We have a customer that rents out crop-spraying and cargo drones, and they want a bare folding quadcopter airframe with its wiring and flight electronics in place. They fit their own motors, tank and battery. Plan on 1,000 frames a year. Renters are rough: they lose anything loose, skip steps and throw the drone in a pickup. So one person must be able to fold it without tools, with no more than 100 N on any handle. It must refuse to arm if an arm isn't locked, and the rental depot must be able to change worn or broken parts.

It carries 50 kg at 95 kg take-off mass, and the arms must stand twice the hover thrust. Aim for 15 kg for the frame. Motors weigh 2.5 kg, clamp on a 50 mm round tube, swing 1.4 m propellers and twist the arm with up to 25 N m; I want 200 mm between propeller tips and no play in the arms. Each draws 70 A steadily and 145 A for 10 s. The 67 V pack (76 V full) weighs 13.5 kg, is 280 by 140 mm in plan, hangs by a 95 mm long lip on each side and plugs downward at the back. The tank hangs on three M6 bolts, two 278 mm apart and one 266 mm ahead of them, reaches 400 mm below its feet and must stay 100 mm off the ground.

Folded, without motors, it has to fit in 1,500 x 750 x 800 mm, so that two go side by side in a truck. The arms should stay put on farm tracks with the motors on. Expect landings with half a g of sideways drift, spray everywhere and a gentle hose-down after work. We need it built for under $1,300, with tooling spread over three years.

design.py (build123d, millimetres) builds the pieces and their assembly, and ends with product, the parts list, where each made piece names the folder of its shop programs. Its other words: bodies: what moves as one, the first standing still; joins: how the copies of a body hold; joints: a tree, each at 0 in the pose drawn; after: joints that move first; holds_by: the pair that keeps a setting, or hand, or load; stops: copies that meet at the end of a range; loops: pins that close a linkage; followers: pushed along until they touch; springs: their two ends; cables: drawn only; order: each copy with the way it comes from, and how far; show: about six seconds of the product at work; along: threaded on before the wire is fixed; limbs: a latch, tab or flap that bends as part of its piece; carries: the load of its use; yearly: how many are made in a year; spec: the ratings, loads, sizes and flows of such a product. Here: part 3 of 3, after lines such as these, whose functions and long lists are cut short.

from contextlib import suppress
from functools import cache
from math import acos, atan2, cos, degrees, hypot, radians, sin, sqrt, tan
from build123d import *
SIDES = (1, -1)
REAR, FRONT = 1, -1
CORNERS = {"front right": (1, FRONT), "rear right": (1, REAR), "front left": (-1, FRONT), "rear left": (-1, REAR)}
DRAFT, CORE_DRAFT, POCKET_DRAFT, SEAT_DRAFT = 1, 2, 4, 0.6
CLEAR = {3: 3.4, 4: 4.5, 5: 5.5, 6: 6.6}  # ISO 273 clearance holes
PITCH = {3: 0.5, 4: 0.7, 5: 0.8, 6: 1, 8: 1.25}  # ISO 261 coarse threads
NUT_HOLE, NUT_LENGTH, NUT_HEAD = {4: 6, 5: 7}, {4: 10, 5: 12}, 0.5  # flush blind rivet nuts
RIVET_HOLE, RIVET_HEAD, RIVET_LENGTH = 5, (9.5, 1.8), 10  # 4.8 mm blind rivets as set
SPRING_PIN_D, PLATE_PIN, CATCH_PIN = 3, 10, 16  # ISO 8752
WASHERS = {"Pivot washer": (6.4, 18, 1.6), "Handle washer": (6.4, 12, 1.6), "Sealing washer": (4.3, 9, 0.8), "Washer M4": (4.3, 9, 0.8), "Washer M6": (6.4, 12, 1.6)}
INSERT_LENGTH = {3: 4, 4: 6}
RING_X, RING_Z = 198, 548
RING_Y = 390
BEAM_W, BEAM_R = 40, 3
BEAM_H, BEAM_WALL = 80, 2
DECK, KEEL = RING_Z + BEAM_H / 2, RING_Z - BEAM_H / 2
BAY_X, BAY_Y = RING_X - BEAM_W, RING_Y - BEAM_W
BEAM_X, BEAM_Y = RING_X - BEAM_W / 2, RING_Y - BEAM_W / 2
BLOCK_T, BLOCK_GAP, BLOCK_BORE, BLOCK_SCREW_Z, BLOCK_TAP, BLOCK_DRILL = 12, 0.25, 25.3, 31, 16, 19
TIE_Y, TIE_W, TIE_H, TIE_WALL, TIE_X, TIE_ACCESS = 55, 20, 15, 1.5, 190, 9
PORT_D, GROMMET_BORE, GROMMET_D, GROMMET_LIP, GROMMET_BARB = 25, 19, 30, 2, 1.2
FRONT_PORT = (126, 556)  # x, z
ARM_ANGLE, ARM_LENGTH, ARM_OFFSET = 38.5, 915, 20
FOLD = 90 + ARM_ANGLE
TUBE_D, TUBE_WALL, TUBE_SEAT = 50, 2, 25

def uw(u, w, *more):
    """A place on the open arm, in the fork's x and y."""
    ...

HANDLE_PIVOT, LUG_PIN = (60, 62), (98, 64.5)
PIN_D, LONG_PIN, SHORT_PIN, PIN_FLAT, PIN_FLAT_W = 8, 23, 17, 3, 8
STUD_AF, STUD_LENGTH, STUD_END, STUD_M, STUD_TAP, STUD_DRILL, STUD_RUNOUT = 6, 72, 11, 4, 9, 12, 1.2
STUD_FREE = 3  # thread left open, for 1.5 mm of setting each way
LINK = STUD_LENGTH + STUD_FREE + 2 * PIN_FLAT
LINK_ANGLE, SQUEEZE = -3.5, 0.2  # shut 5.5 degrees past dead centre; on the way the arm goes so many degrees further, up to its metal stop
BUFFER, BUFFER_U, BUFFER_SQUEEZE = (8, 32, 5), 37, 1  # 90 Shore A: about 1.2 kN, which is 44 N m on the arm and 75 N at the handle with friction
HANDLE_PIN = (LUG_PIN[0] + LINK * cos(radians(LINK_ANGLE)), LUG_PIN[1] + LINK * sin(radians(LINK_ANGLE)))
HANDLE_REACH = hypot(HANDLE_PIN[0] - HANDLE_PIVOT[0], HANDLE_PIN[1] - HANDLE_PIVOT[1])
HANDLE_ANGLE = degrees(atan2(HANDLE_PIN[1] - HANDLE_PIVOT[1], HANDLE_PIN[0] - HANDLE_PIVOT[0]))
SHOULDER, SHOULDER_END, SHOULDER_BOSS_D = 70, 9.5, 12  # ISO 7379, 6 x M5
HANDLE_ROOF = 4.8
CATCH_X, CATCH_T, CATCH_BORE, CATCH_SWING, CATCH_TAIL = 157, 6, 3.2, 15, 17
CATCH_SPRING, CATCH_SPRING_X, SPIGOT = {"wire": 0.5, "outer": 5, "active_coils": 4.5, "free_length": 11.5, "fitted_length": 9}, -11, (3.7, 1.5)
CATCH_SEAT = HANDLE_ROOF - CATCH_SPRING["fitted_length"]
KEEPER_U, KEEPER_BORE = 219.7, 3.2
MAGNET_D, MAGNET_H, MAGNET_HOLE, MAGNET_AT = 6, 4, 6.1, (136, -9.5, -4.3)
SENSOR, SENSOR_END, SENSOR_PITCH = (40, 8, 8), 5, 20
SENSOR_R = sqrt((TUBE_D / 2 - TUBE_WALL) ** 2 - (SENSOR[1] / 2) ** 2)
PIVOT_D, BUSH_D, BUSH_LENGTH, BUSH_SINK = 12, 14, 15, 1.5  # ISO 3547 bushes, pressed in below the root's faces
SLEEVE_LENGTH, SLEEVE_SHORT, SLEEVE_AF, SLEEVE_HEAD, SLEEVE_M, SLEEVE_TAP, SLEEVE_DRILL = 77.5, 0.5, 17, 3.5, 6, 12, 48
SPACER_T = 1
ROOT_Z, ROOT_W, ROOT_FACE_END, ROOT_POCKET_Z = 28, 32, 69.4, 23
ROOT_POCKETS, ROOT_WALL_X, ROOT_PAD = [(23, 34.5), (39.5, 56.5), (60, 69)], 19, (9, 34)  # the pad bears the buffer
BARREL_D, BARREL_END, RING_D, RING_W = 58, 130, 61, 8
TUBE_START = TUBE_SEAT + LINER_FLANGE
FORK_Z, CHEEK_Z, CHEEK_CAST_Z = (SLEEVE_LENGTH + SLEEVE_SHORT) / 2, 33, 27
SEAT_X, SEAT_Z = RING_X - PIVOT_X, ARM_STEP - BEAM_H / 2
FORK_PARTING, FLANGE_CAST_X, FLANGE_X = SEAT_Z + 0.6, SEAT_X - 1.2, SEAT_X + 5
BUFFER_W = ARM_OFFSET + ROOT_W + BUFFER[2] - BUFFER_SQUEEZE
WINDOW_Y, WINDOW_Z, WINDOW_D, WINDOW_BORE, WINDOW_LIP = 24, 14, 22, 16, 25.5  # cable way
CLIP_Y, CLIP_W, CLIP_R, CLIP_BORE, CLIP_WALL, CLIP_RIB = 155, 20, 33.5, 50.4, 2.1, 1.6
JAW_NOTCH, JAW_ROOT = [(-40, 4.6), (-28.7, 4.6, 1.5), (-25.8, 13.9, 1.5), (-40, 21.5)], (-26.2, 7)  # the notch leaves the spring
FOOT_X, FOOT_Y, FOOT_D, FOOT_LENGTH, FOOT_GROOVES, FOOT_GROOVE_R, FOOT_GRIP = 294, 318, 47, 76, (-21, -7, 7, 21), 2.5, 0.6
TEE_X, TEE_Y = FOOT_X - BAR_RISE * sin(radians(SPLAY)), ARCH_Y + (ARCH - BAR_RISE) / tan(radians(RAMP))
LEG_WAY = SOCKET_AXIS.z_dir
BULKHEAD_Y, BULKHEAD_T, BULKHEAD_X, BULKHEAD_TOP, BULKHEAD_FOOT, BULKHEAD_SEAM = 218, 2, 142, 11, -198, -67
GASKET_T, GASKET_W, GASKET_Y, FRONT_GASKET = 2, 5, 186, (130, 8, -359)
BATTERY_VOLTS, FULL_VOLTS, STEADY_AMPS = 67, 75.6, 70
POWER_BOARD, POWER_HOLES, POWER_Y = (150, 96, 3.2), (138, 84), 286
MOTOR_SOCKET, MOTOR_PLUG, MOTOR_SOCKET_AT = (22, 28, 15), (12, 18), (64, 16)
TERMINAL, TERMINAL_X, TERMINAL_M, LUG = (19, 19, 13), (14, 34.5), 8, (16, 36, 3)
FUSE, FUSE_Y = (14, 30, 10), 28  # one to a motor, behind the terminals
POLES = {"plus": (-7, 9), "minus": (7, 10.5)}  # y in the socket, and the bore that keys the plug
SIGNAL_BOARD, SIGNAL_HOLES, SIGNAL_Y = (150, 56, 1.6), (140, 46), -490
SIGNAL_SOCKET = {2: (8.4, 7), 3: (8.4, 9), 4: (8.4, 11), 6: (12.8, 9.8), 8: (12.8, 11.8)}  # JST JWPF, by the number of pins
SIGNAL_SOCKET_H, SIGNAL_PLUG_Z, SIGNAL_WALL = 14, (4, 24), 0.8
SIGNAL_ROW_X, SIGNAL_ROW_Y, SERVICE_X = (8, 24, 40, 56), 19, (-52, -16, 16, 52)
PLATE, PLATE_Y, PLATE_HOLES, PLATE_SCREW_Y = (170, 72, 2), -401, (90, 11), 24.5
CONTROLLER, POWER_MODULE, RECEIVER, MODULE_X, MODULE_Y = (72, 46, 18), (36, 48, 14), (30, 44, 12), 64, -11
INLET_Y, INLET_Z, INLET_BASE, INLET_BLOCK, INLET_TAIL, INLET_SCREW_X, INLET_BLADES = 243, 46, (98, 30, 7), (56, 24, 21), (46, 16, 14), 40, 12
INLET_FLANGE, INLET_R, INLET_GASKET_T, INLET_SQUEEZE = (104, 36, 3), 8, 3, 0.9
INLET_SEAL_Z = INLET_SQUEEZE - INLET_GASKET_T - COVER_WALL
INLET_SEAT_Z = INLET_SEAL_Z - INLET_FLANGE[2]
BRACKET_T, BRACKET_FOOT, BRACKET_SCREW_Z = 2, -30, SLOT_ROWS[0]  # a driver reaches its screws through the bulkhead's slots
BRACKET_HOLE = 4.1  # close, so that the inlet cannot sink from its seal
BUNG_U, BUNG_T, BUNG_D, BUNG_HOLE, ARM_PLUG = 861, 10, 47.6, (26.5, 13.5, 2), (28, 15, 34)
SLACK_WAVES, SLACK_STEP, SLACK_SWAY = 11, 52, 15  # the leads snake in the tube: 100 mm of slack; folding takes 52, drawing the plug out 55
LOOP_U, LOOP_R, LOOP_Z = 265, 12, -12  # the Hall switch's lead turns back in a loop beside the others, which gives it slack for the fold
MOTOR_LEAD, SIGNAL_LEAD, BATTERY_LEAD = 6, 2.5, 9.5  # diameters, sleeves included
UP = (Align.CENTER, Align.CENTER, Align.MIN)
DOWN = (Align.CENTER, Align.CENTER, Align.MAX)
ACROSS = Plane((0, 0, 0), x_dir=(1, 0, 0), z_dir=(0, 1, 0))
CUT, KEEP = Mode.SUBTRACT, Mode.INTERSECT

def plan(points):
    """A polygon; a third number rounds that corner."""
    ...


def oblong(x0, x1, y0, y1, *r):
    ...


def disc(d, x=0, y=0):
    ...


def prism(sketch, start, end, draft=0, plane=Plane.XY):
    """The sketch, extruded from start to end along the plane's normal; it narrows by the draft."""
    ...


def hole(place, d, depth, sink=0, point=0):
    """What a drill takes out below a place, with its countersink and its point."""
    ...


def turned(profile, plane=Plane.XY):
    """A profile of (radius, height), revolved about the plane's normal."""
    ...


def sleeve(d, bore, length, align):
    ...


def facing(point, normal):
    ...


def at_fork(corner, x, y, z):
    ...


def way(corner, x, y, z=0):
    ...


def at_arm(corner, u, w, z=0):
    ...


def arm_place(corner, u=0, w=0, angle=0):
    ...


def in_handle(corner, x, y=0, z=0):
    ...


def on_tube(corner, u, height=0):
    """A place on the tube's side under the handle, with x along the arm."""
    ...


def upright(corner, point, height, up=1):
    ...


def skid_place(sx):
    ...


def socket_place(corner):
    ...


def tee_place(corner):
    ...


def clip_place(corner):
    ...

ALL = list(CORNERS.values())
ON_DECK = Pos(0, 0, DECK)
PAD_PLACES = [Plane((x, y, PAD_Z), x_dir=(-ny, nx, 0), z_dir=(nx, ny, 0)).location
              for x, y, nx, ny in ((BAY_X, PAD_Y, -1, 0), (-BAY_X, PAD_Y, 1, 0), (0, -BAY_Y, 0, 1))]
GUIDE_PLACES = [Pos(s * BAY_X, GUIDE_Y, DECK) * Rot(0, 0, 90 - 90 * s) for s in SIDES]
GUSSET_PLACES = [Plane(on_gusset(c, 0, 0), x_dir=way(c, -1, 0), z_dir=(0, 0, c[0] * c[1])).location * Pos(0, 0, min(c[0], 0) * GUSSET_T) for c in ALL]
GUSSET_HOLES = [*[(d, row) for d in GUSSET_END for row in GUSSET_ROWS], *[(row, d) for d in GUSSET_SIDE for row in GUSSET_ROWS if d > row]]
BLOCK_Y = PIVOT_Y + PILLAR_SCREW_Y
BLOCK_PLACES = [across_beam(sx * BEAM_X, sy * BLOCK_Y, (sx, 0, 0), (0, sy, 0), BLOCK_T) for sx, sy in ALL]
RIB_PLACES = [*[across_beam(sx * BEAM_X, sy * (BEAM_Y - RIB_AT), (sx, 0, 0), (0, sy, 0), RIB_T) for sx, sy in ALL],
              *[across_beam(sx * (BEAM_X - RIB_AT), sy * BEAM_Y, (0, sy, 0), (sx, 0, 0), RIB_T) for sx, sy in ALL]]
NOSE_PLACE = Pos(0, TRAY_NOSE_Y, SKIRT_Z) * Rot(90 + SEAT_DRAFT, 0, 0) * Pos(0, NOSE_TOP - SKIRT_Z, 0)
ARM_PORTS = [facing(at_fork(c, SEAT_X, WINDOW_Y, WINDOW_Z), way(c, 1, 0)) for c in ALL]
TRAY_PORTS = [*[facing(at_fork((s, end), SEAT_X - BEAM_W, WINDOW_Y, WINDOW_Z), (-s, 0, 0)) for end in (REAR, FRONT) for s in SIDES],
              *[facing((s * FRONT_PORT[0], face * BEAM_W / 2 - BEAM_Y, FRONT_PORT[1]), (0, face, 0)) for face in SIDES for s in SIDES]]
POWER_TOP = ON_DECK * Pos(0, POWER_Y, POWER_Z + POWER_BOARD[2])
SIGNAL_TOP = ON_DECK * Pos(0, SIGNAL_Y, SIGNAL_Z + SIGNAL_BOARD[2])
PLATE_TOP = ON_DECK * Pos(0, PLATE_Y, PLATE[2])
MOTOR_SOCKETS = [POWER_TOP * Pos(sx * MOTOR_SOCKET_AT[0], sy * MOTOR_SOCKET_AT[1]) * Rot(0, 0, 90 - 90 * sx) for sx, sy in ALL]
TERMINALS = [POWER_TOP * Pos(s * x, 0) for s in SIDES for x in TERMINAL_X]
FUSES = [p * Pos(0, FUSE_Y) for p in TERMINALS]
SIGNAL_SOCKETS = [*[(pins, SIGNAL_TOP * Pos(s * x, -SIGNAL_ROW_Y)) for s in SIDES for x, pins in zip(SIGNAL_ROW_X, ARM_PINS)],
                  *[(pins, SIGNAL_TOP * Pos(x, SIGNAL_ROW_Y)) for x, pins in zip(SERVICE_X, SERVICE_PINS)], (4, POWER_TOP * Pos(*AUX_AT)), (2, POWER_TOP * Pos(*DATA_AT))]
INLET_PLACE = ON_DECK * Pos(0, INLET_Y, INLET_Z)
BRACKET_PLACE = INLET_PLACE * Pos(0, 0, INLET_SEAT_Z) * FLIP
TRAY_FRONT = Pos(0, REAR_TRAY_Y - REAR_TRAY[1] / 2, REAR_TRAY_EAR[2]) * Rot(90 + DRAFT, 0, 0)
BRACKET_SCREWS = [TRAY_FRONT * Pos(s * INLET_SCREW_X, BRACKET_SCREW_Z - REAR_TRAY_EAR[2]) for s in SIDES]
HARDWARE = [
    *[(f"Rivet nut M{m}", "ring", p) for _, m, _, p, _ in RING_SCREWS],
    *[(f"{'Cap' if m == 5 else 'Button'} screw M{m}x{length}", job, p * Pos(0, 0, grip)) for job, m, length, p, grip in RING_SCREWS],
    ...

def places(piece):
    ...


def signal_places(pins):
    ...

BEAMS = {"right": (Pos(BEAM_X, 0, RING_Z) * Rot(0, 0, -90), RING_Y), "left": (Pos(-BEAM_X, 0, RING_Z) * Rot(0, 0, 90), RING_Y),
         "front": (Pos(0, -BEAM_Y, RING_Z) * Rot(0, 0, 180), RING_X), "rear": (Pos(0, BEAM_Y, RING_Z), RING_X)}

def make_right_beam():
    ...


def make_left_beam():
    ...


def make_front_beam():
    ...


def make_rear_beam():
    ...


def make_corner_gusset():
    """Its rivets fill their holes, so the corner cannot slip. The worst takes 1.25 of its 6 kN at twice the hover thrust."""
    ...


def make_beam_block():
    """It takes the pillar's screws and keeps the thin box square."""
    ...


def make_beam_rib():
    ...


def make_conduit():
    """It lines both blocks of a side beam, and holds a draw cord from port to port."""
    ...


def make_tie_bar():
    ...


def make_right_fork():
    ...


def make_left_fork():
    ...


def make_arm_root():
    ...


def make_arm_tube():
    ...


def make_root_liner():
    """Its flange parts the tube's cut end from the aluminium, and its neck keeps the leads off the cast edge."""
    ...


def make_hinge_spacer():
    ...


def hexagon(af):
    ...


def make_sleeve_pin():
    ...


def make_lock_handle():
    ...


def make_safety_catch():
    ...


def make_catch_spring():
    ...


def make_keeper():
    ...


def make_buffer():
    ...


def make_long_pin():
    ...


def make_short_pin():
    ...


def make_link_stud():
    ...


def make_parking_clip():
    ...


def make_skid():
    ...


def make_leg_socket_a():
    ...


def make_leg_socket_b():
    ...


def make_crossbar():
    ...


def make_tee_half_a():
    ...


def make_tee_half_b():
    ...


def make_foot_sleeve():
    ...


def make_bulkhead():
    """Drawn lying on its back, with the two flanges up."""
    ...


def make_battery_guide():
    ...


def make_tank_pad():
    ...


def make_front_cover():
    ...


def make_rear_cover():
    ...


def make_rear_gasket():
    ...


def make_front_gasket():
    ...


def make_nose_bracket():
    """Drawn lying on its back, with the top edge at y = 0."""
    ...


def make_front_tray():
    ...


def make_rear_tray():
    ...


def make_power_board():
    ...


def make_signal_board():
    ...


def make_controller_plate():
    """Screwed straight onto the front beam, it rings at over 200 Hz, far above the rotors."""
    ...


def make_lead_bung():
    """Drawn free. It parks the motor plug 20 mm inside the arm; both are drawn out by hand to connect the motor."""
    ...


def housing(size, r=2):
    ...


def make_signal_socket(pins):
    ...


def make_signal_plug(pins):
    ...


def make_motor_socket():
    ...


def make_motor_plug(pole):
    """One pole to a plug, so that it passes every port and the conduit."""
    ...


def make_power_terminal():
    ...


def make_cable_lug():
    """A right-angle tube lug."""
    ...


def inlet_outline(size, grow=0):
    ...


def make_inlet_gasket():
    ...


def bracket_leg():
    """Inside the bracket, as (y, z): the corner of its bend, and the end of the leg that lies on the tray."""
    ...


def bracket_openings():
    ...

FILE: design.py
def make_inlet_bracket():
    """Drawn upside down. It carries the inlet, so that the cover lifts off free of the leads."""
    t, lean, half, back = BRACKET_T, radians(DRAFT), INLET_FLANGE[0] / 2, -INLET_FLANGE[1] / 2
    (y0, z0), (y1, z1) = bracket_leg()
    with BuildPart() as part:
        add(prism(plan([(back, 0), (y0 + t * tan(radians(45) + lean / 2), 0, 2 * t), (y1 + t * cos(lean), z1 + t * sin(lean)), (y1, z1), (y0, z0, t), (back, t)]),
                  -half, half, plane=Plane.YZ))
        add([prism(opening, 0, t) for opening in bracket_openings()], mode=CUT)
        add([hole(BRACKET_PLACE.inverse() * ON_DECK * p * Pos(0, 0, t + 1), BRACKET_HOLE, t + 2) for p in BRACKET_SCREWS], mode=CUT)
    return part.part


def make_battery_inlet():
    w, d, h = INLET_BLOCK
    with BuildPart() as part:
        add([prism(inlet_outline(INLET_BASE), INLET_SEAL_Z, INLET_BASE[2]), prism(inlet_outline(INLET_FLANGE), INLET_SEAT_Z, INLET_SEAL_Z)])
        add(prism(oblong(-w / 2, w / 2, -d / 2, d / 2, 3), 0, h, POCKET_DRAFT))
        with Locations((0, 0, INLET_SEAT_Z)):
            Box(*INLET_TAIL, align=DOWN)
        with Locations((0, 0, h)):
            Box(w - 8, d - 8, 3, align=DOWN, mode=CUT)
            with GridLocations(4, 0, INLET_BLADES, 1):
                Box(2, d - 10, 10, align=DOWN, mode=CUT)
        with GridLocations(2 * INLET_SCREW_X, 0, 2, 1):
            Hole(CLEAR[4] / 2)
    return part.part


def make_arm_sensor():
    with BuildPart() as part:
        with Locations((SENSOR_END - SENSOR[0] / 2, 0)):
            Box(*SENSOR, align=DOWN)
        with Locations((0, 0), (-SENSOR_PITCH, 0)):
            Hole(1.5)
    return part.part


def make_grommet(bore, neck, lip, wall):
    with BuildPart() as part:
        add(turned([(bore / 2, GROMMET_LIP, 1), (lip / 2, GROMMET_LIP, 1), (lip / 2, 0), (neck / 2, 0), (neck / 2, -wall), (neck / 2 + GROMMET_BARB, -wall),
                    (neck / 2 - 0.5, -wall - GROMMET_LIP), (bore / 2, -wall - GROMMET_LIP, 1)]))
    return part.part


# ---------------------------------------------------------------- standard parts
def screw(m, length, head, key=0):
    """head: its profile of (radius, height) from the bearing face up."""
    with BuildPart() as part:
        add(turned([(0, -length), (0.38 * m, -length), (m / 2, 0.12 * m - length), (m / 2, 0), *head, (0, head[-1][1])]))
        if key:
            add(prism(hexagon(key), 0.45 * head[-1][1], head[-1][1]), mode=CUT)
    return part.part


def make_cap_screw(m, length):  # ISO 4762
    d, key = {4: (7, 3), 5: (8.5, 4), 6: (10, 5)}[m]
    return screw(m, length, [(d / 2, 0), (d / 2, 0.9 * m), (d / 2 - 0.1 * m, m)], key)


def make_button_screw(m, length):  # ISO 7380
    d, key = {3: (5.7, 2), 4: (7.6, 2.5), 6: (10.5, 4)}[m]
    return screw(m, length, [(d / 2, 0), (d / 2, 0.08 * m), (0.42 * d, 0.36 * m, 0.6 * m), (0.42 * m, 0.55 * m)], key)


def make_hex_bolt(m, length):  # ISO 4017
    af, height = {8: (13, 5.3)}[m]
    with BuildPart() as part:
        add(screw(m, length, [(af / 2, 0), (af / 2, 1)]))
        extrude(hexagon(af), height)
    return part.part


def make_handle_bolt():  # ISO 7379
    with BuildPart() as part:
        add(screw(5, SHOULDER + SHOULDER_END, [(5, 0), (5, 4), (4.5, 4.5)], 3))
        Cylinder(2.99, SHOULDER, align=DOWN)
    return part.part


def make_locknut(m):  # ISO 10511
    af, body, height = {3: (5.5, 2.4, 4), 4: (7, 3.2, 5), 5: (8, 4.7, 6.2)}[m]
    with BuildPart() as part:
        extrude(hexagon(af), body)
        Cone(0.47 * af, 0.4 * af, height, align=UP)
        Hole(m / 2)
    return part.part


def make_washer(name):
    bore, d, t = WASHERS[name]
    return sleeve(d, bore, t, UP)


def make_spring_pin(length):  # ISO 8752 as fitted; the slit is left off
    return sleeve(SPRING_PIN_D, 0.6 * SPRING_PIN_D, length, DOWN)


def make_pivot_bush():
    return sleeve(BUSH_D, PIVOT_D, BUSH_LENGTH, DOWN)


def make_blind_rivet():  # the bulge behind the wall is left off
    r, (d, h) = RIVET_HOLE / 2, RIVET_HEAD
    with BuildPart() as part:
        add(turned([(0, -RIVET_LENGTH), (r, -RIVET_LENGTH), (r, 0), (d / 2, 0), (d / 2, h / 4), (r, h), (0, h)]))
    return part.part


def make_rivet_nut(m):  # the bulge behind the wall is left off
    r = NUT_HOLE[m] / 2
    with BuildPart() as part:
        add(turned([(m / 2, 0), (r + NUT_HEAD, 0), (r, -NUT_HEAD), (r, -NUT_LENGTH[m]), (m / 2, -NUT_LENGTH[m])]))
    return part.part


def make_insert(m):
    with BuildPart() as part:
        Cylinder((m + 1) / 2, INSERT_LENGTH[m], align=DOWN)
        Hole(m / 2)
    return part.part


if __name__ == "__main__":
    def copies(piece, where):
        return [place * piece for place in where]

    assembly = Compound(children=[
        BEAMS["right"][0] * make_right_beam(),  # Right beam-1
        BEAMS["left"][0] * make_left_beam(),  # Left beam-1
        BEAMS["front"][0] * make_front_beam(),  # Front beam-1
        BEAMS["rear"][0] * make_rear_beam(),  # Rear beam-1
        *copies(make_beam_block(), BLOCK_PLACES),  # Beam block
        *copies(make_beam_rib(), RIB_PLACES),  # Beam rib
        *copies(make_conduit(), [Pos(s * (BEAM_X + BLOCK_GAP), 0, RING_Z) * Rot(90, 0, 0) for s in SIDES]),  # Conduit
        *copies(make_corner_gusset(), GUSSET_PLACES),  # Corner gusset
        *copies(make_right_fork(), [Pos(at_fork(c, 0, 0, 0)) * Rot(90 - 90 * c[1], 0, 0) for c in ALL[:2]]),  # Right fork
        *copies(make_left_fork(), [Pos(at_fork(c, 0, 0, 0)) * Rot(90 - 90 * c[1], 0, 0) for c in ALL[2:]]),  # Left fork
        Pos(0, TIE_Y, KEEL - TIE_H / 2) * make_tie_bar(),  # Tie bar-1
        *copies(make_parking_clip(), map(clip_place, ALL)),  # Parking clip
        *copies(make_arm_root(), [arm_place(c, 0, ARM_OFFSET) for c in ALL]),  # Arm root
        *copies(make_arm_tube(), [arm_place(c, TUBE_START, ARM_OFFSET) for c in ALL]),  # Arm tube
        *copies(make_root_liner(), [arm_place(c, TUBE_START, ARM_OFFSET) * Rot(0, -90, 0) for c in ALL]),  # Root liner
        *copies(make_pivot_bush(), places("Pivot bush")),  # Pivot bush
        *copies(make_hinge_spacer(), [arm_place(c) * Pos(0, 0, z) for c in ALL for z in (ROOT_Z, -ROOT_Z - SPACER_T)]),  # Hinge spacer
        *copies(make_sleeve_pin(), [upright(c, (0, 0), FORK_Z) for c in ALL]),  # Sleeve pin
        *copies(make_lock_handle(), [in_handle(c, 0) for c in ALL]),  # Lock handle
        *copies(make_safety_catch(), [in_handle(c, CATCH_X) * Pos(0, 0, -CATCH_T / 2) for c in ALL]),  # Safety catch
        *copies(make_catch_spring(), [in_handle(c, CATCH_X + CATCH_SPRING_X, CATCH_SEAT) * ACROSS.location for c in ALL]),  # Catch spring
        *copies(make_keeper(), [on_tube(c, KEEPER_U) for c in ALL]),  # Keeper
        *copies(make_buffer(), [arm_place(c, BUFFER_U, BUFFER_W) * Rot(90, 0, 0) for c in ALL]),  # Buffer
        *copies(make_long_pin(), [arm_place(c, *LUG_PIN, LINK_ANGLE) for c in ALL]),  # Long pin
        *copies(make_short_pin(), [arm_place(c, *HANDLE_PIN, LINK_ANGLE) for c in ALL]),  # Short pin
        *copies(make_link_stud(), [arm_place(c, *LUG_PIN, LINK_ANGLE) * Plane.YZ.offset(PIN_FLAT + STUD_FREE).location for c in ALL]),  # Link stud
        *copies(make_skid(), map(skid_place, SIDES)),  # Skid
        *copies(make_leg_socket_a(), [socket_place(c) for c in ALL if c[0] == c[1]]),  # Leg socket A
        *copies(make_leg_socket_b(), [socket_place(c) for c in ALL if c[0] != c[1]]),  # Leg socket B
        *copies(make_foot_sleeve(), [skid_place(sx) * Pos(0, sx * sy * FOOT_Y) * Rot(90, 0, 0) for sx, sy in ALL]),  # Foot sleeve
        *copies(make_crossbar(), [tee_place(c) * Pos(TEE_X, 0) for c in ALL[:2]]),  # Crossbar
        *copies(make_tee_half_a(), map(tee_place, ALL)),  # Tee half A
        *copies(make_tee_half_b(), [tee_place(c) * Rot(0, 180, 0) for c in ALL]),  # Tee half B
        Pos(0, BULKHEAD_Y, DECK) * Rot(90, 0, 0) * make_bulkhead(),  # Bulkhead-1
        *copies(make_battery_guide(), GUIDE_PLACES),  # Battery guide
        *copies(make_tank_pad(), PAD_PLACES),  # Tank pad
        ON_DECK * make_front_cover(),  # Front cover-1
        ON_DECK * make_rear_cover(),  # Rear cover-1
        ON_DECK * Pos(0, FRONT_GASKET[2]) * make_front_gasket(),  # Front gasket-1
        ON_DECK * make_rear_gasket(),  # Rear gasket-1
        ON_DECK * make_front_tray(),  # Front tray-1
        ON_DECK * make_rear_tray(),  # Rear tray-1
        ON_DECK * NOSE_PLACE * make_nose_bracket(),  # Nose bracket-1
        POWER_TOP * Pos(0, 0, -POWER_BOARD[2]) * make_power_board(),  # Power board-1
        SIGNAL_TOP * Pos(0, 0, -SIGNAL_BOARD[2]) * make_signal_board(),  # Signal board-1
        PLATE_TOP * Pos(0, 0, -PLATE[2]) * make_controller_plate(),  # Controller plate-1
        PLATE_TOP * Pos(0, MODULE_Y) * housing(CONTROLLER, 5),  # Flight controller-1
        PLATE_TOP * Pos(MODULE_X, MODULE_Y) * housing(POWER_MODULE),  # Power module-1
        PLATE_TOP * Pos(-MODULE_X, MODULE_Y) * housing(RECEIVER),  # Receiver-1
        INLET_PLACE * make_battery_inlet(),  # Battery inlet-1

        INLET_PLACE * Pos(0, 0, INLET_SEAL_Z) * make_inlet_gasket(),  # Inlet gasket-1
        BRACKET_PLACE * make_inlet_bracket(),  # Inlet bracket-1
        *copies(make_power_terminal(), TERMINALS),  # Power terminal
        *copies(make_cable_lug(), [p * Pos(0, 0, TERMINAL[2]) for p in TERMINALS]),  # Cable lug
        *copies(housing(FUSE), FUSES),  # Branch fuse
        *copies(make_motor_socket(), MOTOR_SOCKETS),  # Motor socket
        *copies(make_motor_plug("plus"), MOTOR_SOCKETS),  # Motor plug
        *copies(make_motor_plug("minus"), MOTOR_SOCKETS),  # Motor return plug
        *copies(make_signal_socket(2), signal_places(2)),  # Signal socket 2P
        *copies(make_signal_socket(3), signal_places(3)),  # Signal socket 3P
        *copies(make_signal_socket(4), signal_places(4)),  # Signal socket 4P
        *copies(make_signal_socket(6), signal_places(6)),  # Signal socket 6P
        *copies(make_signal_socket(8), signal_places(8)),  # Signal socket 8P
        *copies(make_signal_plug(2), signal_places(2)),  # Signal plug 2P
        *copies(make_signal_plug(3), signal_places(3)),  # Signal plug 3P
        *copies(make_signal_plug(4), signal_places(4)),  # Signal plug 4P
        *copies(make_signal_plug(6), signal_places(6)),  # Signal plug 6P
        *copies(make_signal_plug(8), signal_places(8)),  # Signal plug 8P
        *copies(make_lead_bung(), [arm_place(c, BUNG_U, ARM_OFFSET) * Plane.YZ.offset(4).location for c in ALL]),  # Lead bung
        *copies(housing(ARM_PLUG), [arm_place(c, BUNG_U, ARM_OFFSET) * Plane.YZ.location for c in ALL]),  # Arm plug
        *copies(make_arm_sensor(), [on_tube(c, KEEPER_U, SENSOR_R - TUBE_D / 2) for c in ALL]),  # Arm sensor
        *copies(prism(disc(MAGNET_D), 0, MAGNET_H), [facing(in_handle(c, *MAGNET_AT).position, (0, 0, -1)) for c in ALL]),  # Magnet
        *copies(make_grommet(GROMMET_BORE, PORT_D, GROMMET_D, BEAM_WALL), TRAY_PORTS),  # Grommet
        *copies(make_grommet(WINDOW_BORE, WINDOW_D, WINDOW_LIP, FLANGE_X - SEAT_X + BEAM_WALL), [p * Pos(0, 0, FLANGE_X - SEAT_X) for p in ARM_PORTS]),  # Hinge grommet
        *copies(make_rivet_nut(4), places("Rivet nut M4")),  # Rivet nut M4
        *copies(make_rivet_nut(5), places("Rivet nut M5")),  # Rivet nut M5
        *copies(make_cap_screw(5, 16), places("Cap screw M5x16")),  # Cap screw M5x16
        *copies(make_cap_screw(6, 25), places("Cap screw M6x25")),  # Cap screw M6x25
        *copies(make_blind_rivet(), places("Gusset rivet")),  # Gusset rivet
        *copies(make_blind_rivet(), places("Root rivet")),  # Root rivet
        *copies(make_spring_pin(PLATE_PIN), places("Plate pin")),  # Plate pin
        *copies(make_spring_pin(CATCH_PIN), places("Catch pin")),  # Catch pin
        *copies(make_cap_screw(4, 12), places("Link screw")),  # Link screw
        *copies(make_button_screw(3, 6), places("Button screw M3x6")),  # Button screw M3x6
        *copies(make_button_screw(3, 8), places("Button screw M3x8")),  # Button screw M3x8
        *copies(make_button_screw(3, 12), places("Button screw M3x12")),  # Button screw M3x12
        *copies(make_button_screw(3, 16), places("Button screw M3x16")),  # Button screw M3x16
        *copies(make_button_screw(4, 8), places("Button screw M4x8")),  # Button screw M4x8
        *copies(make_button_screw(4, 12), places("Button screw M4x12")),  # Button screw M4x12
        *copies(make_button_screw(4, 16), places("Button screw M4x16")),  # Button screw M4x16
        *copies(make_button_screw(4, 25), places("Button screw M4x25")),  # Button screw M4x25
        *copies(make_button_screw(4, 35), places("Button screw M4x35")),  # Button screw M4x35
        *copies(make_button_screw(4, 45), places("Button screw M4x45")),  # Button screw M4x45
        *copies(make_button_screw(SLEEVE_M, 12), places("Pivot screw")),  # Pivot screw
        *copies(make_hex_bolt(TERMINAL_M, 12), places("Terminal screw")),  # Terminal screw
        *copies(make_handle_bolt(), places("Handle bolt")),  # Handle bolt
        *copies(make_locknut(3), places("Locknut M3")),  # Locknut M3
        *copies(make_locknut(4), places("Locknut M4")),  # Locknut M4
        *copies(make_locknut(5), places("Locknut M5")),  # Locknut M5
        *copies(make_washer("Pivot washer"), places("Pivot washer")),  # Pivot washer
        *copies(make_washer("Sealing washer"), places("Sealing washer")),  # Sealing washer
        *copies(make_washer("Handle washer"), places("Handle washer")),  # Handle washer
        *copies(make_insert(3), places("Insert M3")),  # Insert M3
        *copies(make_insert(4), places("Insert M4")),  # Insert M4
        *copies(make_washer("Washer M4"), places("Washer M4")),  # Washer M4
        *copies(make_washer("Washer M6"), places("Washer M6")),  # Washer M6
    ])


# ---------------------------------------------------------------- the product
def named(piece, job=None):
    """(copy, place) of the fasteners of one kind that do one job."""
    every = [(j, p) for name, j, p in HARDWARE if name == piece]
    return [(f"{piece}-{n}", p) for n, (j, p) in enumerate(every, 1) if job in (None, j)]


def several(piece, count):
    return [f"{piece}-{n}" for n in range(1, count + 1)]


def put(what, side=(0, 0, 1), travel=60):
    return {"put": [what] if isinstance(what, str) else what, "from": [round(v, 5) for v in side], "travel": travel}


def fasten(job, *kinds, travel=70, only=lambda place: True):
    """Steps that put one job's fasteners in, each along its own axis."""
    steps = []
    for kind in kinds or dict.fromkeys(name for name, j, _ in HARDWARE if j == job):
        sides = {}
        for copy, place in named(kind, job):
            if only(place):
                sides.setdefault(tuple(round(v, 5) for v in place.z_axis.direction), []).append(copy)
        steps += [put(names, side, travel) for side, names in sides.items()]
    return steps


def beam_at(place):
    x, y, _ = place.position
    if RING_X - abs(x) < RING_Y - abs(y):
        return "Right beam-1" if x > 0 else "Left beam-1"
    return "Rear beam-1" if y > 0 else "Front beam-1"


def toggle_angle(fold):
    """How far the stud turns in the handle while the arm folds so far."""
    lug = Vector(LUG_PIN).rotate(Axis.Z, -fold) - Vector(HANDLE_PIVOT)
    return round(degrees(acos((HANDLE_REACH ** 2 + LINK ** 2 - lug.length ** 2) / (2 * HANDLE_REACH * LINK))) + HANDLE_ANGLE - LINK_ANGLE, 2)


ARMS = [(n, name, c) for n, (name, c) in enumerate(CORNERS.items(), 1)]
SOCKETS = ["Leg socket B-1", "Leg socket A-1", "Leg socket A-2", "Leg socket B-2"]
FORKS = [*several("Right fork", 2), *several("Left fork", 2)]
BONDED = [*zip(several("Beam block", 4), BLOCK_PLACES), *zip(several("Beam rib", 8), RIB_PLACES)]
SIGNAL_PAIRS = [[f"Signal {half} {pins}P-{[n for n, _ in SIGNAL_SOCKETS[:k]].count(pins)}" for half in ("plug", "socket")] for k, (pins, _) in enumerate(SIGNAL_SOCKETS, 1)]
ON_SIGNAL_BOARD = [socket for _, socket in SIGNAL_PAIRS[:-2]]
ON_POWER_BOARD = [*several("Motor socket", 4), *several("Power terminal", 4), *several("Branch fuse", 4), *[socket for _, socket in SIGNAL_PAIRS[-2:]]]
UNLOCKED, FOLDED = toggle_angle(12), toggle_angle(FOLD) - 0.01


def beam_steps(beam, side, *conduits):
    inside = [put(copy, place.z_axis.direction, 200) for copy, place in BONDED if beam_at(place) == beam]
    inside += fasten("beam", travel=15, only=lambda place: beam_at(place) == beam)
    inside += [put(conduit, (0, 1, 0), 700) for conduit in conduits]
    return [{"group": beam[:-2].lower(), "steps": [put(beam), *inside]}, put(f"@{beam[:-2].lower()}", side)]


def over_tee(c):
    return tee_place(c).z_axis.direction * c[0] * c[1]


def arm_steps(n, name, c):
    along, across, link, up = way(c, *uw(1, 0)), way(c, *uw(0, 1)), arm_place(c, 0, 0, LINK_ANGLE).x_axis.direction, c[0] * c[1]
    under = -in_handle(c, 0).y_axis.direction
    return [
        {"group": f"{name} tube", "steps": [
            put(f"Arm tube-{n}"), put(f"Arm sensor-{n}", way(c, *uw(-1, 0)), 220), put(f"Keeper-{n}", across, 10), *fasten(name, "Button screw M3x8", "Button screw M3x16")]},
        {"group": f"{name} arm", "steps": [
            put(f"Arm root-{n}"), *fasten(name, "Pivot bush"), put(f"Root liner-{n}", along, 130), put(f"@{name} tube", along, 120), *fasten(name, "Root rivet"),
            put(f"Lead bung-{n}", along, 130), put(f"Arm plug-{n}", along, 130),
            put(f"Hinge spacer-{2 * n - 1}", (0, 0, up), 20), put(f"Hinge spacer-{2 * n}", (0, 0, -up), 20),
            put(f"Long pin-{n}"), put(f"Link stud-{n}", link, 20)]},
        put(f"@{name} arm", along, 120), put(f"Sleeve pin-{n}", travel=90),
        {"group": f"{name} handle", "steps": [
            put(f"Lock handle-{n}"), put(f"Magnet-{n}", (0, 0, -1), 30), put(f"Catch spring-{n}", under, 30), put(f"Safety catch-{n}", under, 30), *fasten(name, "Catch pin")]},
        {"put": [f"@{name} handle"], "path": [list(way(c, *uw(-3, 0))), list(way(c, *uw(0, 6))), list(way(c, *uw(27, 75)))]},
        put([copy for copy, _ in named("Handle washer", name)], way(c, *uw(0.6, 0.8)), 40), put(f"Short pin-{n}"),
        {"put": [f"Link screw-{n}"], "path": [list(link * 12.5), list(under * -40)]}]


def lead(d, colour, points):
    return {"d": d, "finish": f"{colour} rubber", "through": [[body, [round(v, 1) for v in at], [round(v, 3) for v in heading]] for body, at, heading in points]}


def through_hinge(name, c, dy, dz):
    """Out of the root's liner and through the fork into the side beam."""
    return [*[(f"{name} arm", at_arm(c, u, ARM_OFFSET + w + dy, z + dz), way(c, *uw(-1, 0))) for u, w, z in ((BARREL_END, 0, 2), (ROOT_WALL_X, 4, 7))],
            *[("frame", at_fork(c, x, WINDOW_Y + dy, WINDOW_Z + dz), way(c, -1, 0)) for x in (FLANGE_X, SEAT_X - BEAM_WALL - GROMMET_LIP)]]


def arm_way(name, c, dy, dz):
    """From the plug in the end of the tube into the side beam."""
    slack = [(BUNG_U - k * SLACK_STEP, SLACK_SWAY * (-1) ** k) for k in range(1, SLACK_WAVES + 1)]
    return [*[(f"{name} arm", at_arm(c, u, ARM_OFFSET + w + dy, dz), way(c, *uw(-1, 0))) for u, w in ((BUNG_U, 0), *slack)], *through_hinge(name, c, dy, dz)]


def sensor_way(name, c, dy, dz):
    """From the outer end of the Hall switch, round its loop and into the side beam."""
    loop = [(KEEPER_U + SENSOR_END, SENSOR_R - SENSOR[2] / 2, 0, (1, 0)),
            (LOOP_U, LOOP_R, LOOP_Z, (1, 0)), (LOOP_U + LOOP_R, 0, LOOP_Z, (0, -1)), (LOOP_U, -LOOP_R, LOOP_Z, (-1, 0))]
    return [*[(f"{name} arm", at_arm(c, u, ARM_OFFSET + w, z), way(c, *uw(*heading))) for u, w, z, heading in loop], *through_hinge(name, c, dy, dz)]


def in_conduit(sx, toward, dx, dz):
    return [("frame", (sx * (BEAM_X + dx), end * toward * (BLOCK_Y + BLOCK_T), RING_Z + dz), (0, toward, 0)) for end in (-1, 1)]


def lane_offset(lane):
    return (SIGNAL_LEAD + 0.1) * (lane - 2)


def tray_way(c, dy, dz):
    return ("frame", at_fork(c, SEAT_X - BEAM_W + BEAM_WALL, WINDOW_Y + dy, WINDOW_Z + dz), way(c, -1, 0))


def forward_way(sx, lane):
    """Out of the side beam under the front cover, and straight across the front beam."""
    x, z = FRONT_PORT
    return [tray_way((sx, FRONT), 0, -lane_offset(lane)), *[("frame", (sx * x, y, z + lane_offset(lane)), (0, -1, 0)) for y in (BEAM_W / 2 - BAY_Y, -RING_Y - 6)]]


def at_plug(k, heading=-1):
    return ("frame", tuple((SIGNAL_SOCKETS[k][1] * Pos(0, 0, SIGNAL_PLUG_Z[1])).position), (0, 0, heading))


def beside_plug(k, dx, heading):
    x, y, z = at_plug(k)[1]
    return ("frame", (x + dx, y, z + abs(dx)), (heading, 0, 0))


def arm_leads(n, name, c):
    sx, sy = c
    leads = []
    for pole, colour in (("plus", "red"), ("minus", "black")):
        y = POLES[pole][0]
        dy = sx * y / abs(y) * MOTOR_LEAD / 2
        aft = in_conduit(sx, REAR, dy, -5) if sy == FRONT else []
        plug = (MOTOR_SOCKETS[n - 1] * Pos(MOTOR_SOCKET[0] / 2 + MOTOR_PLUG[1], y, MOTOR_SOCKET[2] / 2)).position
        leads.append(lead(MOTOR_LEAD, colour, [*arm_way(name, c, sy * dy, 2.5), *aft, tray_way((sx, REAR), dy, -sy * MOTOR_LEAD / 2), ("frame", tuple(plug), (-sx, 0, 0))]))
    for k, start in enumerate((arm_way(name, c, -1.5, -3), sensor_way(name, c, 1.5, -3))):
        lane = k + 2 * (sy == FRONT)
        ahead, socket = in_conduit(sx, FRONT, lane_offset(lane), 4) if sy == REAR else [], lane + 4 * (sx < 0)
        leads.append(lead(SIGNAL_LEAD, "grey", [*start, *ahead, *forward_way(sx, lane), beside_plug(socket, sx * (20 - 3 * lane), -sx), at_plug(socket)]))
    return leads


def service_leads():
    def face(x, y, size):
        return tuple((PLATE_TOP * Pos(x, MODULE_Y + y, size[2] / 2)).position)

    port = tray_way((1, REAR), -7.5, 0)[1]
    module_side = face(MODULE_X + POWER_MODULE[0] / 2, -POWER_MODULE[1] / 3, POWER_MODULE)
    lug_y, lug_z, tail_z = POWER_Y - LUG[0], POWER_TOP.position.Z + TERMINAL[2] + LUG[1] / 2, DECK + INLET_Z + INLET_SEAT_Z - INLET_TAIL[2]
    return [
        *[lead(BATTERY_LEAD, colour, [("frame", (s * (8 + 10 * k), INLET_Y, tail_z), (0, 0, -1)), ("frame", (s * x, lug_y, lug_z), (0, 0, -1))])
          for s, colour in ((1, "red"), (-1, "black")) for k, x in enumerate(TERMINAL_X)],
        lead(SIGNAL_LEAD, "grey", [("frame", (0, INLET_Y - 6, tail_z), (0, 0, -1)), beside_plug(13, 20, -1), at_plug(13)]),
        lead(SIGNAL_LEAD, "red", [at_plug(12, 1), beside_plug(12, 12, 1), ("frame", (port[0] - 16, *port[1:]), (1, 0, 0)), ("frame", port, (1, 0, 0)),
                                  *in_conduit(1, FRONT, lane_offset(4), 4), *forward_way(1, 4),
                                  ("frame", (FRONT_PORT[0] - 6, module_side[1] + 4, DECK - 8), (0, 0, 1)), ("frame", module_side, (-1, 0, 0))]),
        *[lead(SIGNAL_LEAD, "grey", [at_plug(k, 1), ("frame", face(x, -size[1] / 2, size), (0, 1, 0))])
          for k, (x, size) in enumerate(zip(SERVICE_X, (RECEIVER, CONTROLLER, CONTROLLER, POWER_MODULE)), 8)]]


def made(material, finish, *names):
    return {name: {"folder": name.lower().replace(" ", "_"), "material": material, "finish": finish} for name in names}


def unit(name, finish, material, grams, *threads):
    return {"bought": name, "finish": finish, "material": material, "grams": grams, **({"threads": list(threads)} if threads else {})}


def thread(male, m, start, end):
    return {"male": male, "d": m, "pitch": PITCH[m], "from": list(start), "to": list(end)}


PIECES = {
    **made("aluminium 6061-T6", "#303032 anodised aluminium", "Right beam", "Left beam", "Front beam", "Rear beam", "Tie bar", "Skid", "Crossbar", "Safety catch"),
    **made("aluminium 5052-H32", "#1c1c1e anodised aluminium", "Corner gusset", "Bulkhead", "Inlet bracket", "Controller plate"),
    **made("aluminium 6061-T6", "aluminium", "Beam block", "Beam rib"),
    **made("aluminium AlSi10MnMg-T6", "#2e2e30 paint", "Right fork", "Left fork"),  # yields at 210 MPa or more
    **made("aluminium A380", "#2e2e30 paint", "Arm root", "Lock handle"),
    **made("alloy steel 42CrMo4", "nickel", "Sleeve pin", "Long pin", "Short pin", "Link stud"),  # quenched and tempered as sold
    **made("PA6-GF30", "#242426 plastic", "Leg socket A", "Leg socket B", "Tee half A", "Tee half B", "Tank pad", "Front tray", "Rear tray", "Nose bracket"),
    **made("PA6-GF30", "#303032 plastic", "Parking clip"),
    **made("PA6", "#1c1c1e plastic", "Battery guide", "Root liner"),
    **made("ASA", "#8e8e90 plastic", "Front cover", "Rear cover"),
    **made("acetal (POM)", "black plastic", "Hinge spacer"),
    **made("stainless steel 303", "stainless steel", "Keeper"),
    **made("stainless steel 304", "stainless steel", "Catch spring"),
    **made("rubber EPDM", "#363638 rubber", "Foot sleeve", "Buffer"),
    **made("foam", "black foam", "Front gasket", "Rear gasket", "Inlet gasket", "Lead bung"),
    **made("FR4", "green", "Power board", "Signal board"),
    "Arm tube": unit("roll-wrapped 3K carbon fibre tube 50 x 46 x 889, insulating outer ply at the root, drilled, cut edges sealed", "#3c3c3e plastic", "carbon fibre", 416),
    "Conduit": unit("smooth nylon conduit 25 x 0.75", "black plastic", "PA6", 31),
    "Pivot bush": unit("wrapped plain bush ISO 3547 12 x 14 x 15, PTFE on stainless steel", "stainless steel", "stainless steel 316", 4.5),
    "Gusset rivet": unit("hole-filling structural blind rivet 4.8 x 10, 6 kN in shear", "stainless steel", "stainless steel 304", 2),
    "Root rivet": unit("load-spreading blind rivet for composites 4.8 x 10", "stainless steel", "stainless steel 316", 2),
    **{name: unit(f"spring pin ISO 8752 {SPRING_PIN_D} x {length}", "stainless steel", "stainless spring steel 301", round(0.035 * length, 1))
       for name, length in (("Plate pin", PLATE_PIN), ("Catch pin", CATCH_PIN))},
    "Flight controller": unit("sealed multirotor flight controller 12 V 5 W with CAN and battery voltage input", "black plastic", "aluminium", 90),
    "Power module": unit("potted step-down power module, 150 V in, 12 V 3 A out, with voltage sense output and CAN link", "black plastic", "aluminium", 45),
    "Receiver": unit("radio receiver 5 V 0.35 W with S.BUS output", "black plastic", "ABS", 17),
    "Battery inlet": unit("blade battery connector 100 V 400 A, 600 A for 30 s, with two data pins", "#48484a plastic", "PA6-GF30 V0", 125),
    "Power terminal": unit("PCB power terminal M8 320 A", "tin", "brass", 37, thread(False, TERMINAL_M, (0, 0, TERMINAL[2]), (0, 0, 2))),
    "Cable lug": unit("right-angle tube cable lug 25 mm2 M8", "tin", "copper", 14),
    "Branch fuse": unit("time-lag board fuse 100 A 80 V DC, holds 145 A for 10 s, opens at 580 A within 1 s", "white plastic", "PA6-GF30 V0", 8),
    "Motor socket": unit("AS150 right-angle board connector pair 75 A, 150 A peak, one male and one female", "orange plastic", "PA6", 18),
    "Motor plug": unit("AS150 single-pole cable plug 75 A, 150 A peak, male", "red plastic", "PA6", 8),
    "Motor return plug": unit("AS150 single-pole cable plug 75 A, 150 A peak, female", "black plastic", "PA6", 8),
    **{f"Signal socket {pins}P": unit(f"JST JWPF sealed header B0{pins}B-JWPF-SK-R 100 V 3 A", "white plastic", "PBT-GF30", pins / 4) for pins in SIGNAL_SOCKET},
    **{f"Signal plug {pins}P": unit(f"JST JWPF sealed plug 0{pins}R-JWPF-VSLE, latched and keyed", "white plastic", "PBT-GF30", pins / 4) for pins in SIGNAL_SOCKET},
    "Arm plug": unit("AS150U motor connector 70 A, 150 A peak, with signal pins, keyed", "black plastic", "PA6", 22),
    "Arm sensor": unit("sealed omnipolar Hall switch 8 x 8 x 40, 5 V, 3.5 mT, open collector", "black plastic", "stainless steel 304", 10,
                       *[thread(False, 3, (x, 0, 0), (x, 0, -SENSOR[2])) for x in (0, -SENSOR_PITCH)]),
    "Grommet": unit("slit rubber grommet for a 25 mm hole in 2 mm sheet", "black rubber", "rubber EPDM", 3),
    "Hinge grommet": unit("slit rubber grommet for a 22 mm hole in a 7 mm wall", "black rubber", "rubber EPDM", 3),
    "Handle bolt": unit("shoulder screw ISO 7379 6 x M5 x 70, 12.9, zinc flake", "zinc steel", "alloy steel 42CrMo4", 19,
                        thread(True, 5, (0, 0, -SHOULDER), (0, 0, -SHOULDER - SHOULDER_END))),
    "Pivot washer": unit("large washer DIN 9021 M6", "stainless steel", "stainless steel 304", 2.8),
    **{f"Rivet nut M{m}": unit(f"knurled blind rivet nut M{m}, small countersunk head", "stainless steel", "stainless steel 304", m - 3,
                               thread(False, m, (0, 0, -BEAM_WALL), (0, 0, -NUT_LENGTH[m]))) for m in NUT_HOLE},
    **{name: {"bought": f"{standard} {name.split()[-1]}", "finish": "stainless steel"} for name, _, _ in HARDWARE
       for start, standard in (("Cap screw", "ISO4762"), ("Button screw", "ISO7380"), ("Locknut", "ISO10511"), ("Washer", "ISO7089")) if name.startswith(start)},
    **{name: {"bought": size, "finish": "stainless steel"} for name, size in (("Link screw", "ISO4762 M4x12"), ("Pivot screw", "ISO7380 M6x12"),
       ("Terminal screw", "ISO4017 M8x12"))},
    # Drawn up to 11 kN, twice what the pillar pulls
    "Cap screw M6x25": unit("socket cap screw ISO 4762 M6 x 25, 10.9, zinc flake", "zinc steel", "alloy steel 42CrMo4", 7.5, thread(True, 6, (0, 0, 0), (0, 0, -25))),
    **{f"Insert M{m}": {"bought": f"INSERT M{m}x{length}"} for m, length in INSERT_LENGTH.items()},
    "Handle washer": {"bought": "NYLON M6", "finish": "black plastic"},
    "Sealing washer": {"bought": "NYLON M4", "finish": "black plastic"},
    "Magnet": {"bought": f"MAGNET {MAGNET_D}x{MAGNET_H}"},
}
PIECES["Link stud"]["threads"] = [thread(True, STUD_M, (0, 0, -STUD_RUNOUT), (0, 0, -STUD_END)), thread(False, STUD_M, (0, 0, STUD_LENGTH), (0, 0, STUD_LENGTH - STUD_TAP))]
PIECES["Long pin"]["threads"] = [thread(False, STUD_M, (PIN_FLAT, 0, 0), (-PIN_D / 2, 0, 0))]

product = {
    "name": "Folding four-arm heavy-lift drone airframe",
    "yearly": 1000,
    "pieces": PIECES,
    "bodies": {
        "frame": ["Right beam-1"],
        **{f"{name} arm": [*[f"{piece}-{n}" for piece in ("Arm root", "Arm tube", "Root liner", "Keeper", "Arm sensor", "Lead bung", "Arm plug")],
                           *[copy for piece in ("Pivot bush", "Root rivet", "Button screw M3x8", "Button screw M3x16") for copy, _ in named(piece, name)],
                           f"Hinge spacer-{2 * n - 1}", f"Hinge spacer-{2 * n}"] for n, name, _ in ARMS},
        **{f"{name} handle": [f"{piece}-{n}" for piece in ("Lock handle", "Magnet", "Catch pin", "Catch spring")] for n, name, _ in ARMS},
        **{f"{name} hook": [f"Safety catch-{n}"] for n, name, _ in ARMS},
        **{f"{name} link": [f"{piece}-{n}" for piece in ("Link stud", "Long pin", "Short pin", "Link screw")] for n, name, _ in ARMS}},
    "joins": [
        *[[copy, beam_at(place), "crimp"] for m in NUT_HOLE for copy, place in named(f"Rivet nut M{m}")],
        *[[copy, part, "crimp"] for k, (copy, place) in enumerate(named("Gusset rivet")) for part in (beam_at(place), f"Corner gusset-{k // len(GUSSET_HOLES) + 1}")],
        *[[copy, f"{part}-{n}", "crimp"] for n, name, _ in ARMS for copy, _ in named("Root rivet", name) for part in ("Arm root", "Arm tube")],  # set wet with sealant
        *[[copy, f"Arm root-{n}", "press"] for n, name, _ in ARMS for copy, _ in named("Pivot bush", name)],
        *[[copy, BONDED[k // 2][0], "press"] for k, (copy, _) in enumerate(named("Plate pin"))],
        *[[copy, tray, "press"] for m, tray in ((3, "Front tray-1"), (4, "Rear tray-1")) for copy, _ in named(f"Insert M{m}")],  # knurled and set hot
        *[[f"{a}-{n}", f"{b}-{n}", how] for n, _, _ in ARMS for a, b, how in (
            ("Arm tube", "Arm root", "glue"), ("Magnet", "Lock handle", "glue"), ("Catch pin", "Lock handle", "press"), ("Lead bung", "Arm tube", "press"),
            ("Arm plug", "Lead bung", "press"), ("Motor plug", "Motor socket", "press"), ("Motor return plug", "Motor socket", "press"))],
        *[[f"Conduit-{(n + 1) // 2}", f"Beam block-{n}", "glue"] for n, _, _ in ARMS],
        *[[f"Foot sleeve-{n}", f"Skid-{(n + 1) // 2}", "press"] for n, _, _ in ARMS],
        *[[copy, "Power board-1", "solder"] for copy in ON_POWER_BOARD],
        *[[copy, "Signal board-1", "solder"] for copy in ON_SIGNAL_BOARD],
        *[[*pair, "press"] for pair in SIGNAL_PAIRS],
        *[[copy, "Controller plate-1", "glue"] for copy in ("Flight controller-1", "Power module-1", "Receiver-1")],  # foam tape
        *[[copy, beam_at(place), "glue"] for copy, place in BONDED],  # gap-filling epoxy
        *[[f"Buffer-{n}", fork, "glue"] for n, fork in enumerate(FORKS, 1)],
        # Self-adhesive strips against drips; the trays drain, the boards are coated and the signal plugs sealed.
        ["Front gasket-1", "Front beam-1", "glue"], ["Rear gasket-1", "Rear beam-1", "glue"], ["Inlet gasket-1", "Battery inlet-1", "glue"]],
    "joints": [joint for n, name, c in ARMS for up in [c[0] * c[1]] for joint in (
        {"name": f"{name} fold", "type": "hinge", "on": "frame", "moves": f"{name} arm", "at": at_arm(c, 0, 0), "axis": [0, 0, -up], "range": [-SQUEEZE, FOLD],
         "after": {f"{name} catch": CATCH_SWING, f"{name} toggle": UNLOCKED}},
        {"name": f"{name} lock", "type": "hinge", "on": "frame", "moves": f"{name} handle", "at": at_arm(c, *HANDLE_PIVOT), "axis": [0, 0, up]},
        {"name": f"{name} toggle", "type": "hinge", "on": f"{name} handle", "moves": f"{name} link", "at": at_arm(c, *HANDLE_PIN), "axis": [0, 0, up], "range": [0, FOLDED],
         "after": {f"{name} catch": CATCH_SWING}, "holds_by": [f"Safety catch-{n}", f"Keeper-{n}"]},
        {"name": f"{name} catch", "type": "hinge", "on": f"{name} handle", "moves": f"{name} hook", "at": list(in_handle(c, CATCH_X).position), "axis": [0, 0, -up],
         "range": [0, CATCH_SWING]})],
    "springs": [{"copy": f"Catch spring-{n}", "from": [f"{name} hook", list(in_handle(c, CATCH_X + CATCH_SPRING_X, CATCH_SEAT).position)],
                 "to": [f"{name} handle", list(in_handle(c, CATCH_X + CATCH_SPRING_X, HANDLE_ROOF).position)]} for n, name, c in ARMS],
    "loops": [{"between": [f"{name} link", f"{name} arm"], "at": at_arm(c, *LUG_PIN), "axis": [0, 0, 1]} for _, name, c in ARMS],
    "stops": [stop for n, name, _ in ARMS for stop in (
        {"joint": f"{name} fold", "at": -SQUEEZE, "between": [f"Arm root-{n}", FORKS[n - 1]]},
        *[{"joint": f"{name} catch", "at": end, "between": [f"Safety catch-{n}", f"Lock handle-{n}"]} for end in (0, CATCH_SWING)],
        {"joint": f"{name} toggle", "at": 0, "between": [f"Lock handle-{n}", f"Arm tube-{n}"]},
        {"joint": f"{name} toggle", "at": FOLDED, "between": [f"Arm tube-{n}", f"Parking clip-{n}"]})],
    # The jaw lets the tube go at about 50 N, which is 23 N at the end of the arm, or 0.8 g sideways with a 2.5 kg motor.
    "limbs": [{"name": f"{name} jaw", "of": f"Parking clip-{n}", "box": [[-TUBE_D, JAW_ROOT[1], -CLIP_W], [TUBE_D, TUBE_D, CLIP_W]], "range": [0, 4],
               "at": list((clip_place(c) * Pos(*JAW_ROOT)).position), "axis": [0, c[0] * c[1], 0]} for n, name, c in ARMS],
    "followers": [{"joint": f"{name} jaw", "between": [f"{name} jaw", f"Arm tube-{n}"], "toward": -1} for n, name, _ in ARMS],
    # Battery rail: the buyer's 18-cell pack with its own fuse and protection, 67 V (76 V full), 190 A in hover, 280 A steadily and 580 A for 10 s,
    #   from the inlet by two 25 mm2 leads and two 320 A terminals a pole to the power board. The terminals are sealed with silicone once tight.
    # Motors, not supplied: 47 A each in hover, 70 A steadily and 145 A for 10 s, through a 100 A fuse each, from a socket by two 6 mm2 silicone leads, each in a braided sleeve, to the plug in the arm;
    #   their drivers sit in the motor bases. The finished harness is drawn in from the arm's end, and the slit grommets are closed round it.
    # 12 V, 3 A: the power module, fed from the power board's fused outlet; it supplies the signal board and the flight controller.
    #   The same leads bring the controller the pack's voltage and, by CAN from the inlet's data pins, its current and charge.
    # 5 V, 0.1 A: the signal board's regulator, for the four Hall switches, the interlock gate and the receiver.
    # Each motor signal and each Hall switch has a grey multi-core lead to the signal board. An open lock blocks arming; the radio's stop switch cuts the motor signals, and pulling the battery stops all.
    "cables": [*[cable for arm in ARMS for cable in arm_leads(*arm)], *service_leads()],
    "order": [
        *beam_steps("Right beam-1", (1, 0, 0), "Conduit-1"), *beam_steps("Front beam-1", (0, -1, 0)), *beam_steps("Rear beam-1", (0, 1, 0)),
        *beam_steps("Left beam-1", (-1, 0, 0), "Conduit-2"),
        *fasten("ring", travel=20), *[put(f"Grommet-{n}", p.z_axis.direction, 20) for n, p in enumerate(TRAY_PORTS, 1)],
        *[put(f"Corner gusset-{n}", way(c, 0, 0, 1)) for n, _, c in ARMS], *fasten("gusset"),
        *[put(FORKS[n - 1], way(c, 0, 0, -1)) for n, _, c in ARMS], *fasten("fork"),
        *[put([f"Hinge grommet-{n}", f"Buffer-{n}"], way(c, 1, 0), 100) for n, _, c in ARMS],
        put("Tie bar-1", (0, 0, -1)), *fasten("tie"),
        *[put(f"Parking clip-{n}", way(c, 1, 0)) for n, _, c in ARMS], *fasten("clip"),
        *[put(f"Tank pad-{n}", p.z_axis.direction) for n, p in enumerate(PAD_PLACES, 1)], *fasten("pad"),
        put("Bulkhead-1", travel=220), put([copy for copy, _ in named("Washer M4", "bulkhead")], (0, -1, 0), 20), *fasten("bulkhead", "Button screw M4x12"),
        put(several("Battery guide", 2)), *fasten("guide"),
        *[step for k, sx in enumerate(SIDES, 1) for step in (
            {"group": f"skid {k}", "steps": [
                put(f"Skid-{k}"), {"put": [f"Foot sleeve-{2 * k - 1}", f"Foot sleeve-{2 * k}"], "along": f"Skid-{k}"},
                *[put(SOCKETS[n - 1], (-sx * LEG_WAY.X, -c[1] * LEG_WAY.Y, -LEG_WAY.Z), 100) for n, _, c in ARMS if c[0] == sx]]},
            put(f"@skid {k}", (0, 0, -1)))],
        *fasten("socket", "Washer M4", "Button screw M4x16", travel=20), *fasten("leg", "Button screw M4x45"), *fasten("leg", "Locknut M4", travel=10),
        *[put(f"Tee half {'AB'[c[0] == c[1]]}-{n}", -over_tee(c), 30) for n, _, c in ARMS],
        *[put(f"Crossbar-{n}", over_tee(c), 30) for n, _, c in ARMS[:2]],
        *[put(f"Tee half {'BA'[c[0] == c[1]]}-{n}", over_tee(c), 30) for n, _, c in ARMS], *fasten("tee", travel=50),
        *[step for arm in ARMS for step in arm_steps(*arm)], *fasten("pivot", travel=20), *fasten("handle", travel=85),
        put("Rear tray-1", travel=100), *fasten("rear tray"), put("Front tray-1", (0, -1, 0)), *fasten("front tray"), *fasten("tray", travel=20),
        put("Nose bracket-1", (0, -1, 0)), *fasten("nose", travel=20),
        {"group": "power board", "steps": [put("Power board-1"), put(ON_POWER_BOARD)]},
        {"group": "signal board", "steps": [put("Signal board-1"), put(ON_SIGNAL_BOARD)]},
        put("@power board", travel=100), put("@signal board"), *fasten("board"),
        put("Controller plate-1"), *fasten("plate"), put(["Flight controller-1", "Power module-1", "Receiver-1"]),
        *[put([f"Motor plug-{n}", f"Motor return plug-{n}"], way(c, 1, 0), 20) for n, _, c in ARMS],
        put([plug for plug, _ in SIGNAL_PAIRS]), put(several("Cable lug", 4)), *fasten("lug"),
        put(["Front gasket-1", "Rear gasket-1"]),
        {"group": "inlet", "steps": [put("Inlet bracket-1"), put("Battery inlet-1"), *fasten("inlet"), put("Inlet gasket-1")]},
        put("@inlet", TRAY_FRONT.y_axis.direction, 100), *fasten("bracket", "Button screw M4x12", travel=30),
        *[{"put": [copy], "path": [[0, 40, 0], [0, 0, 100]]} for copy, _ in named("Locknut M4", "bracket")],
        put("Rear cover-1", travel=100), put("Front cover-1", travel=150), *fasten("cover", travel=100)],
    "show": [
        {"move": {f"{name} catch": CATCH_SWING for name in CORNERS}, "seconds": 0.3},
        {"move": {f"{name} toggle": UNLOCKED for name in CORNERS}, "seconds": 0.7},
        *[{"move": {f"{name} toggle": FOLDED for name, c in CORNERS.items() if c[1] == end}, "seconds": 1.4} for end in (REAR, FRONT)],
        *[{"move": {f"{name} toggle": UNLOCKED for name, c in CORNERS.items() if c[1] == end}, "seconds": 1.1} for end in (FRONT, REAR)],
        {"move": {f"{name} toggle": 0 for name in CORNERS}, "seconds": 0.7},
        {"move": {f"{name} catch": 0 for name in CORNERS}, "seconds": 0.3}],
    "carries": [{"on": several("Tank pad", 3), "newtons": 500}, {"on": several("Battery guide", 2), "newtons": 135}],
    "spec": {"size": [1905, 1720, 706], "grams": 15000, "volts": BATTERY_VOLTS,
             "loads": [{"on": f"Arm tube-{n}", "newtons": 466, "way": [0, 0, 1], "at": at_arm(c, ARM_LENGTH, ARM_OFFSET)} for n, _, c in ARMS]},  # twice the hover thrust
}
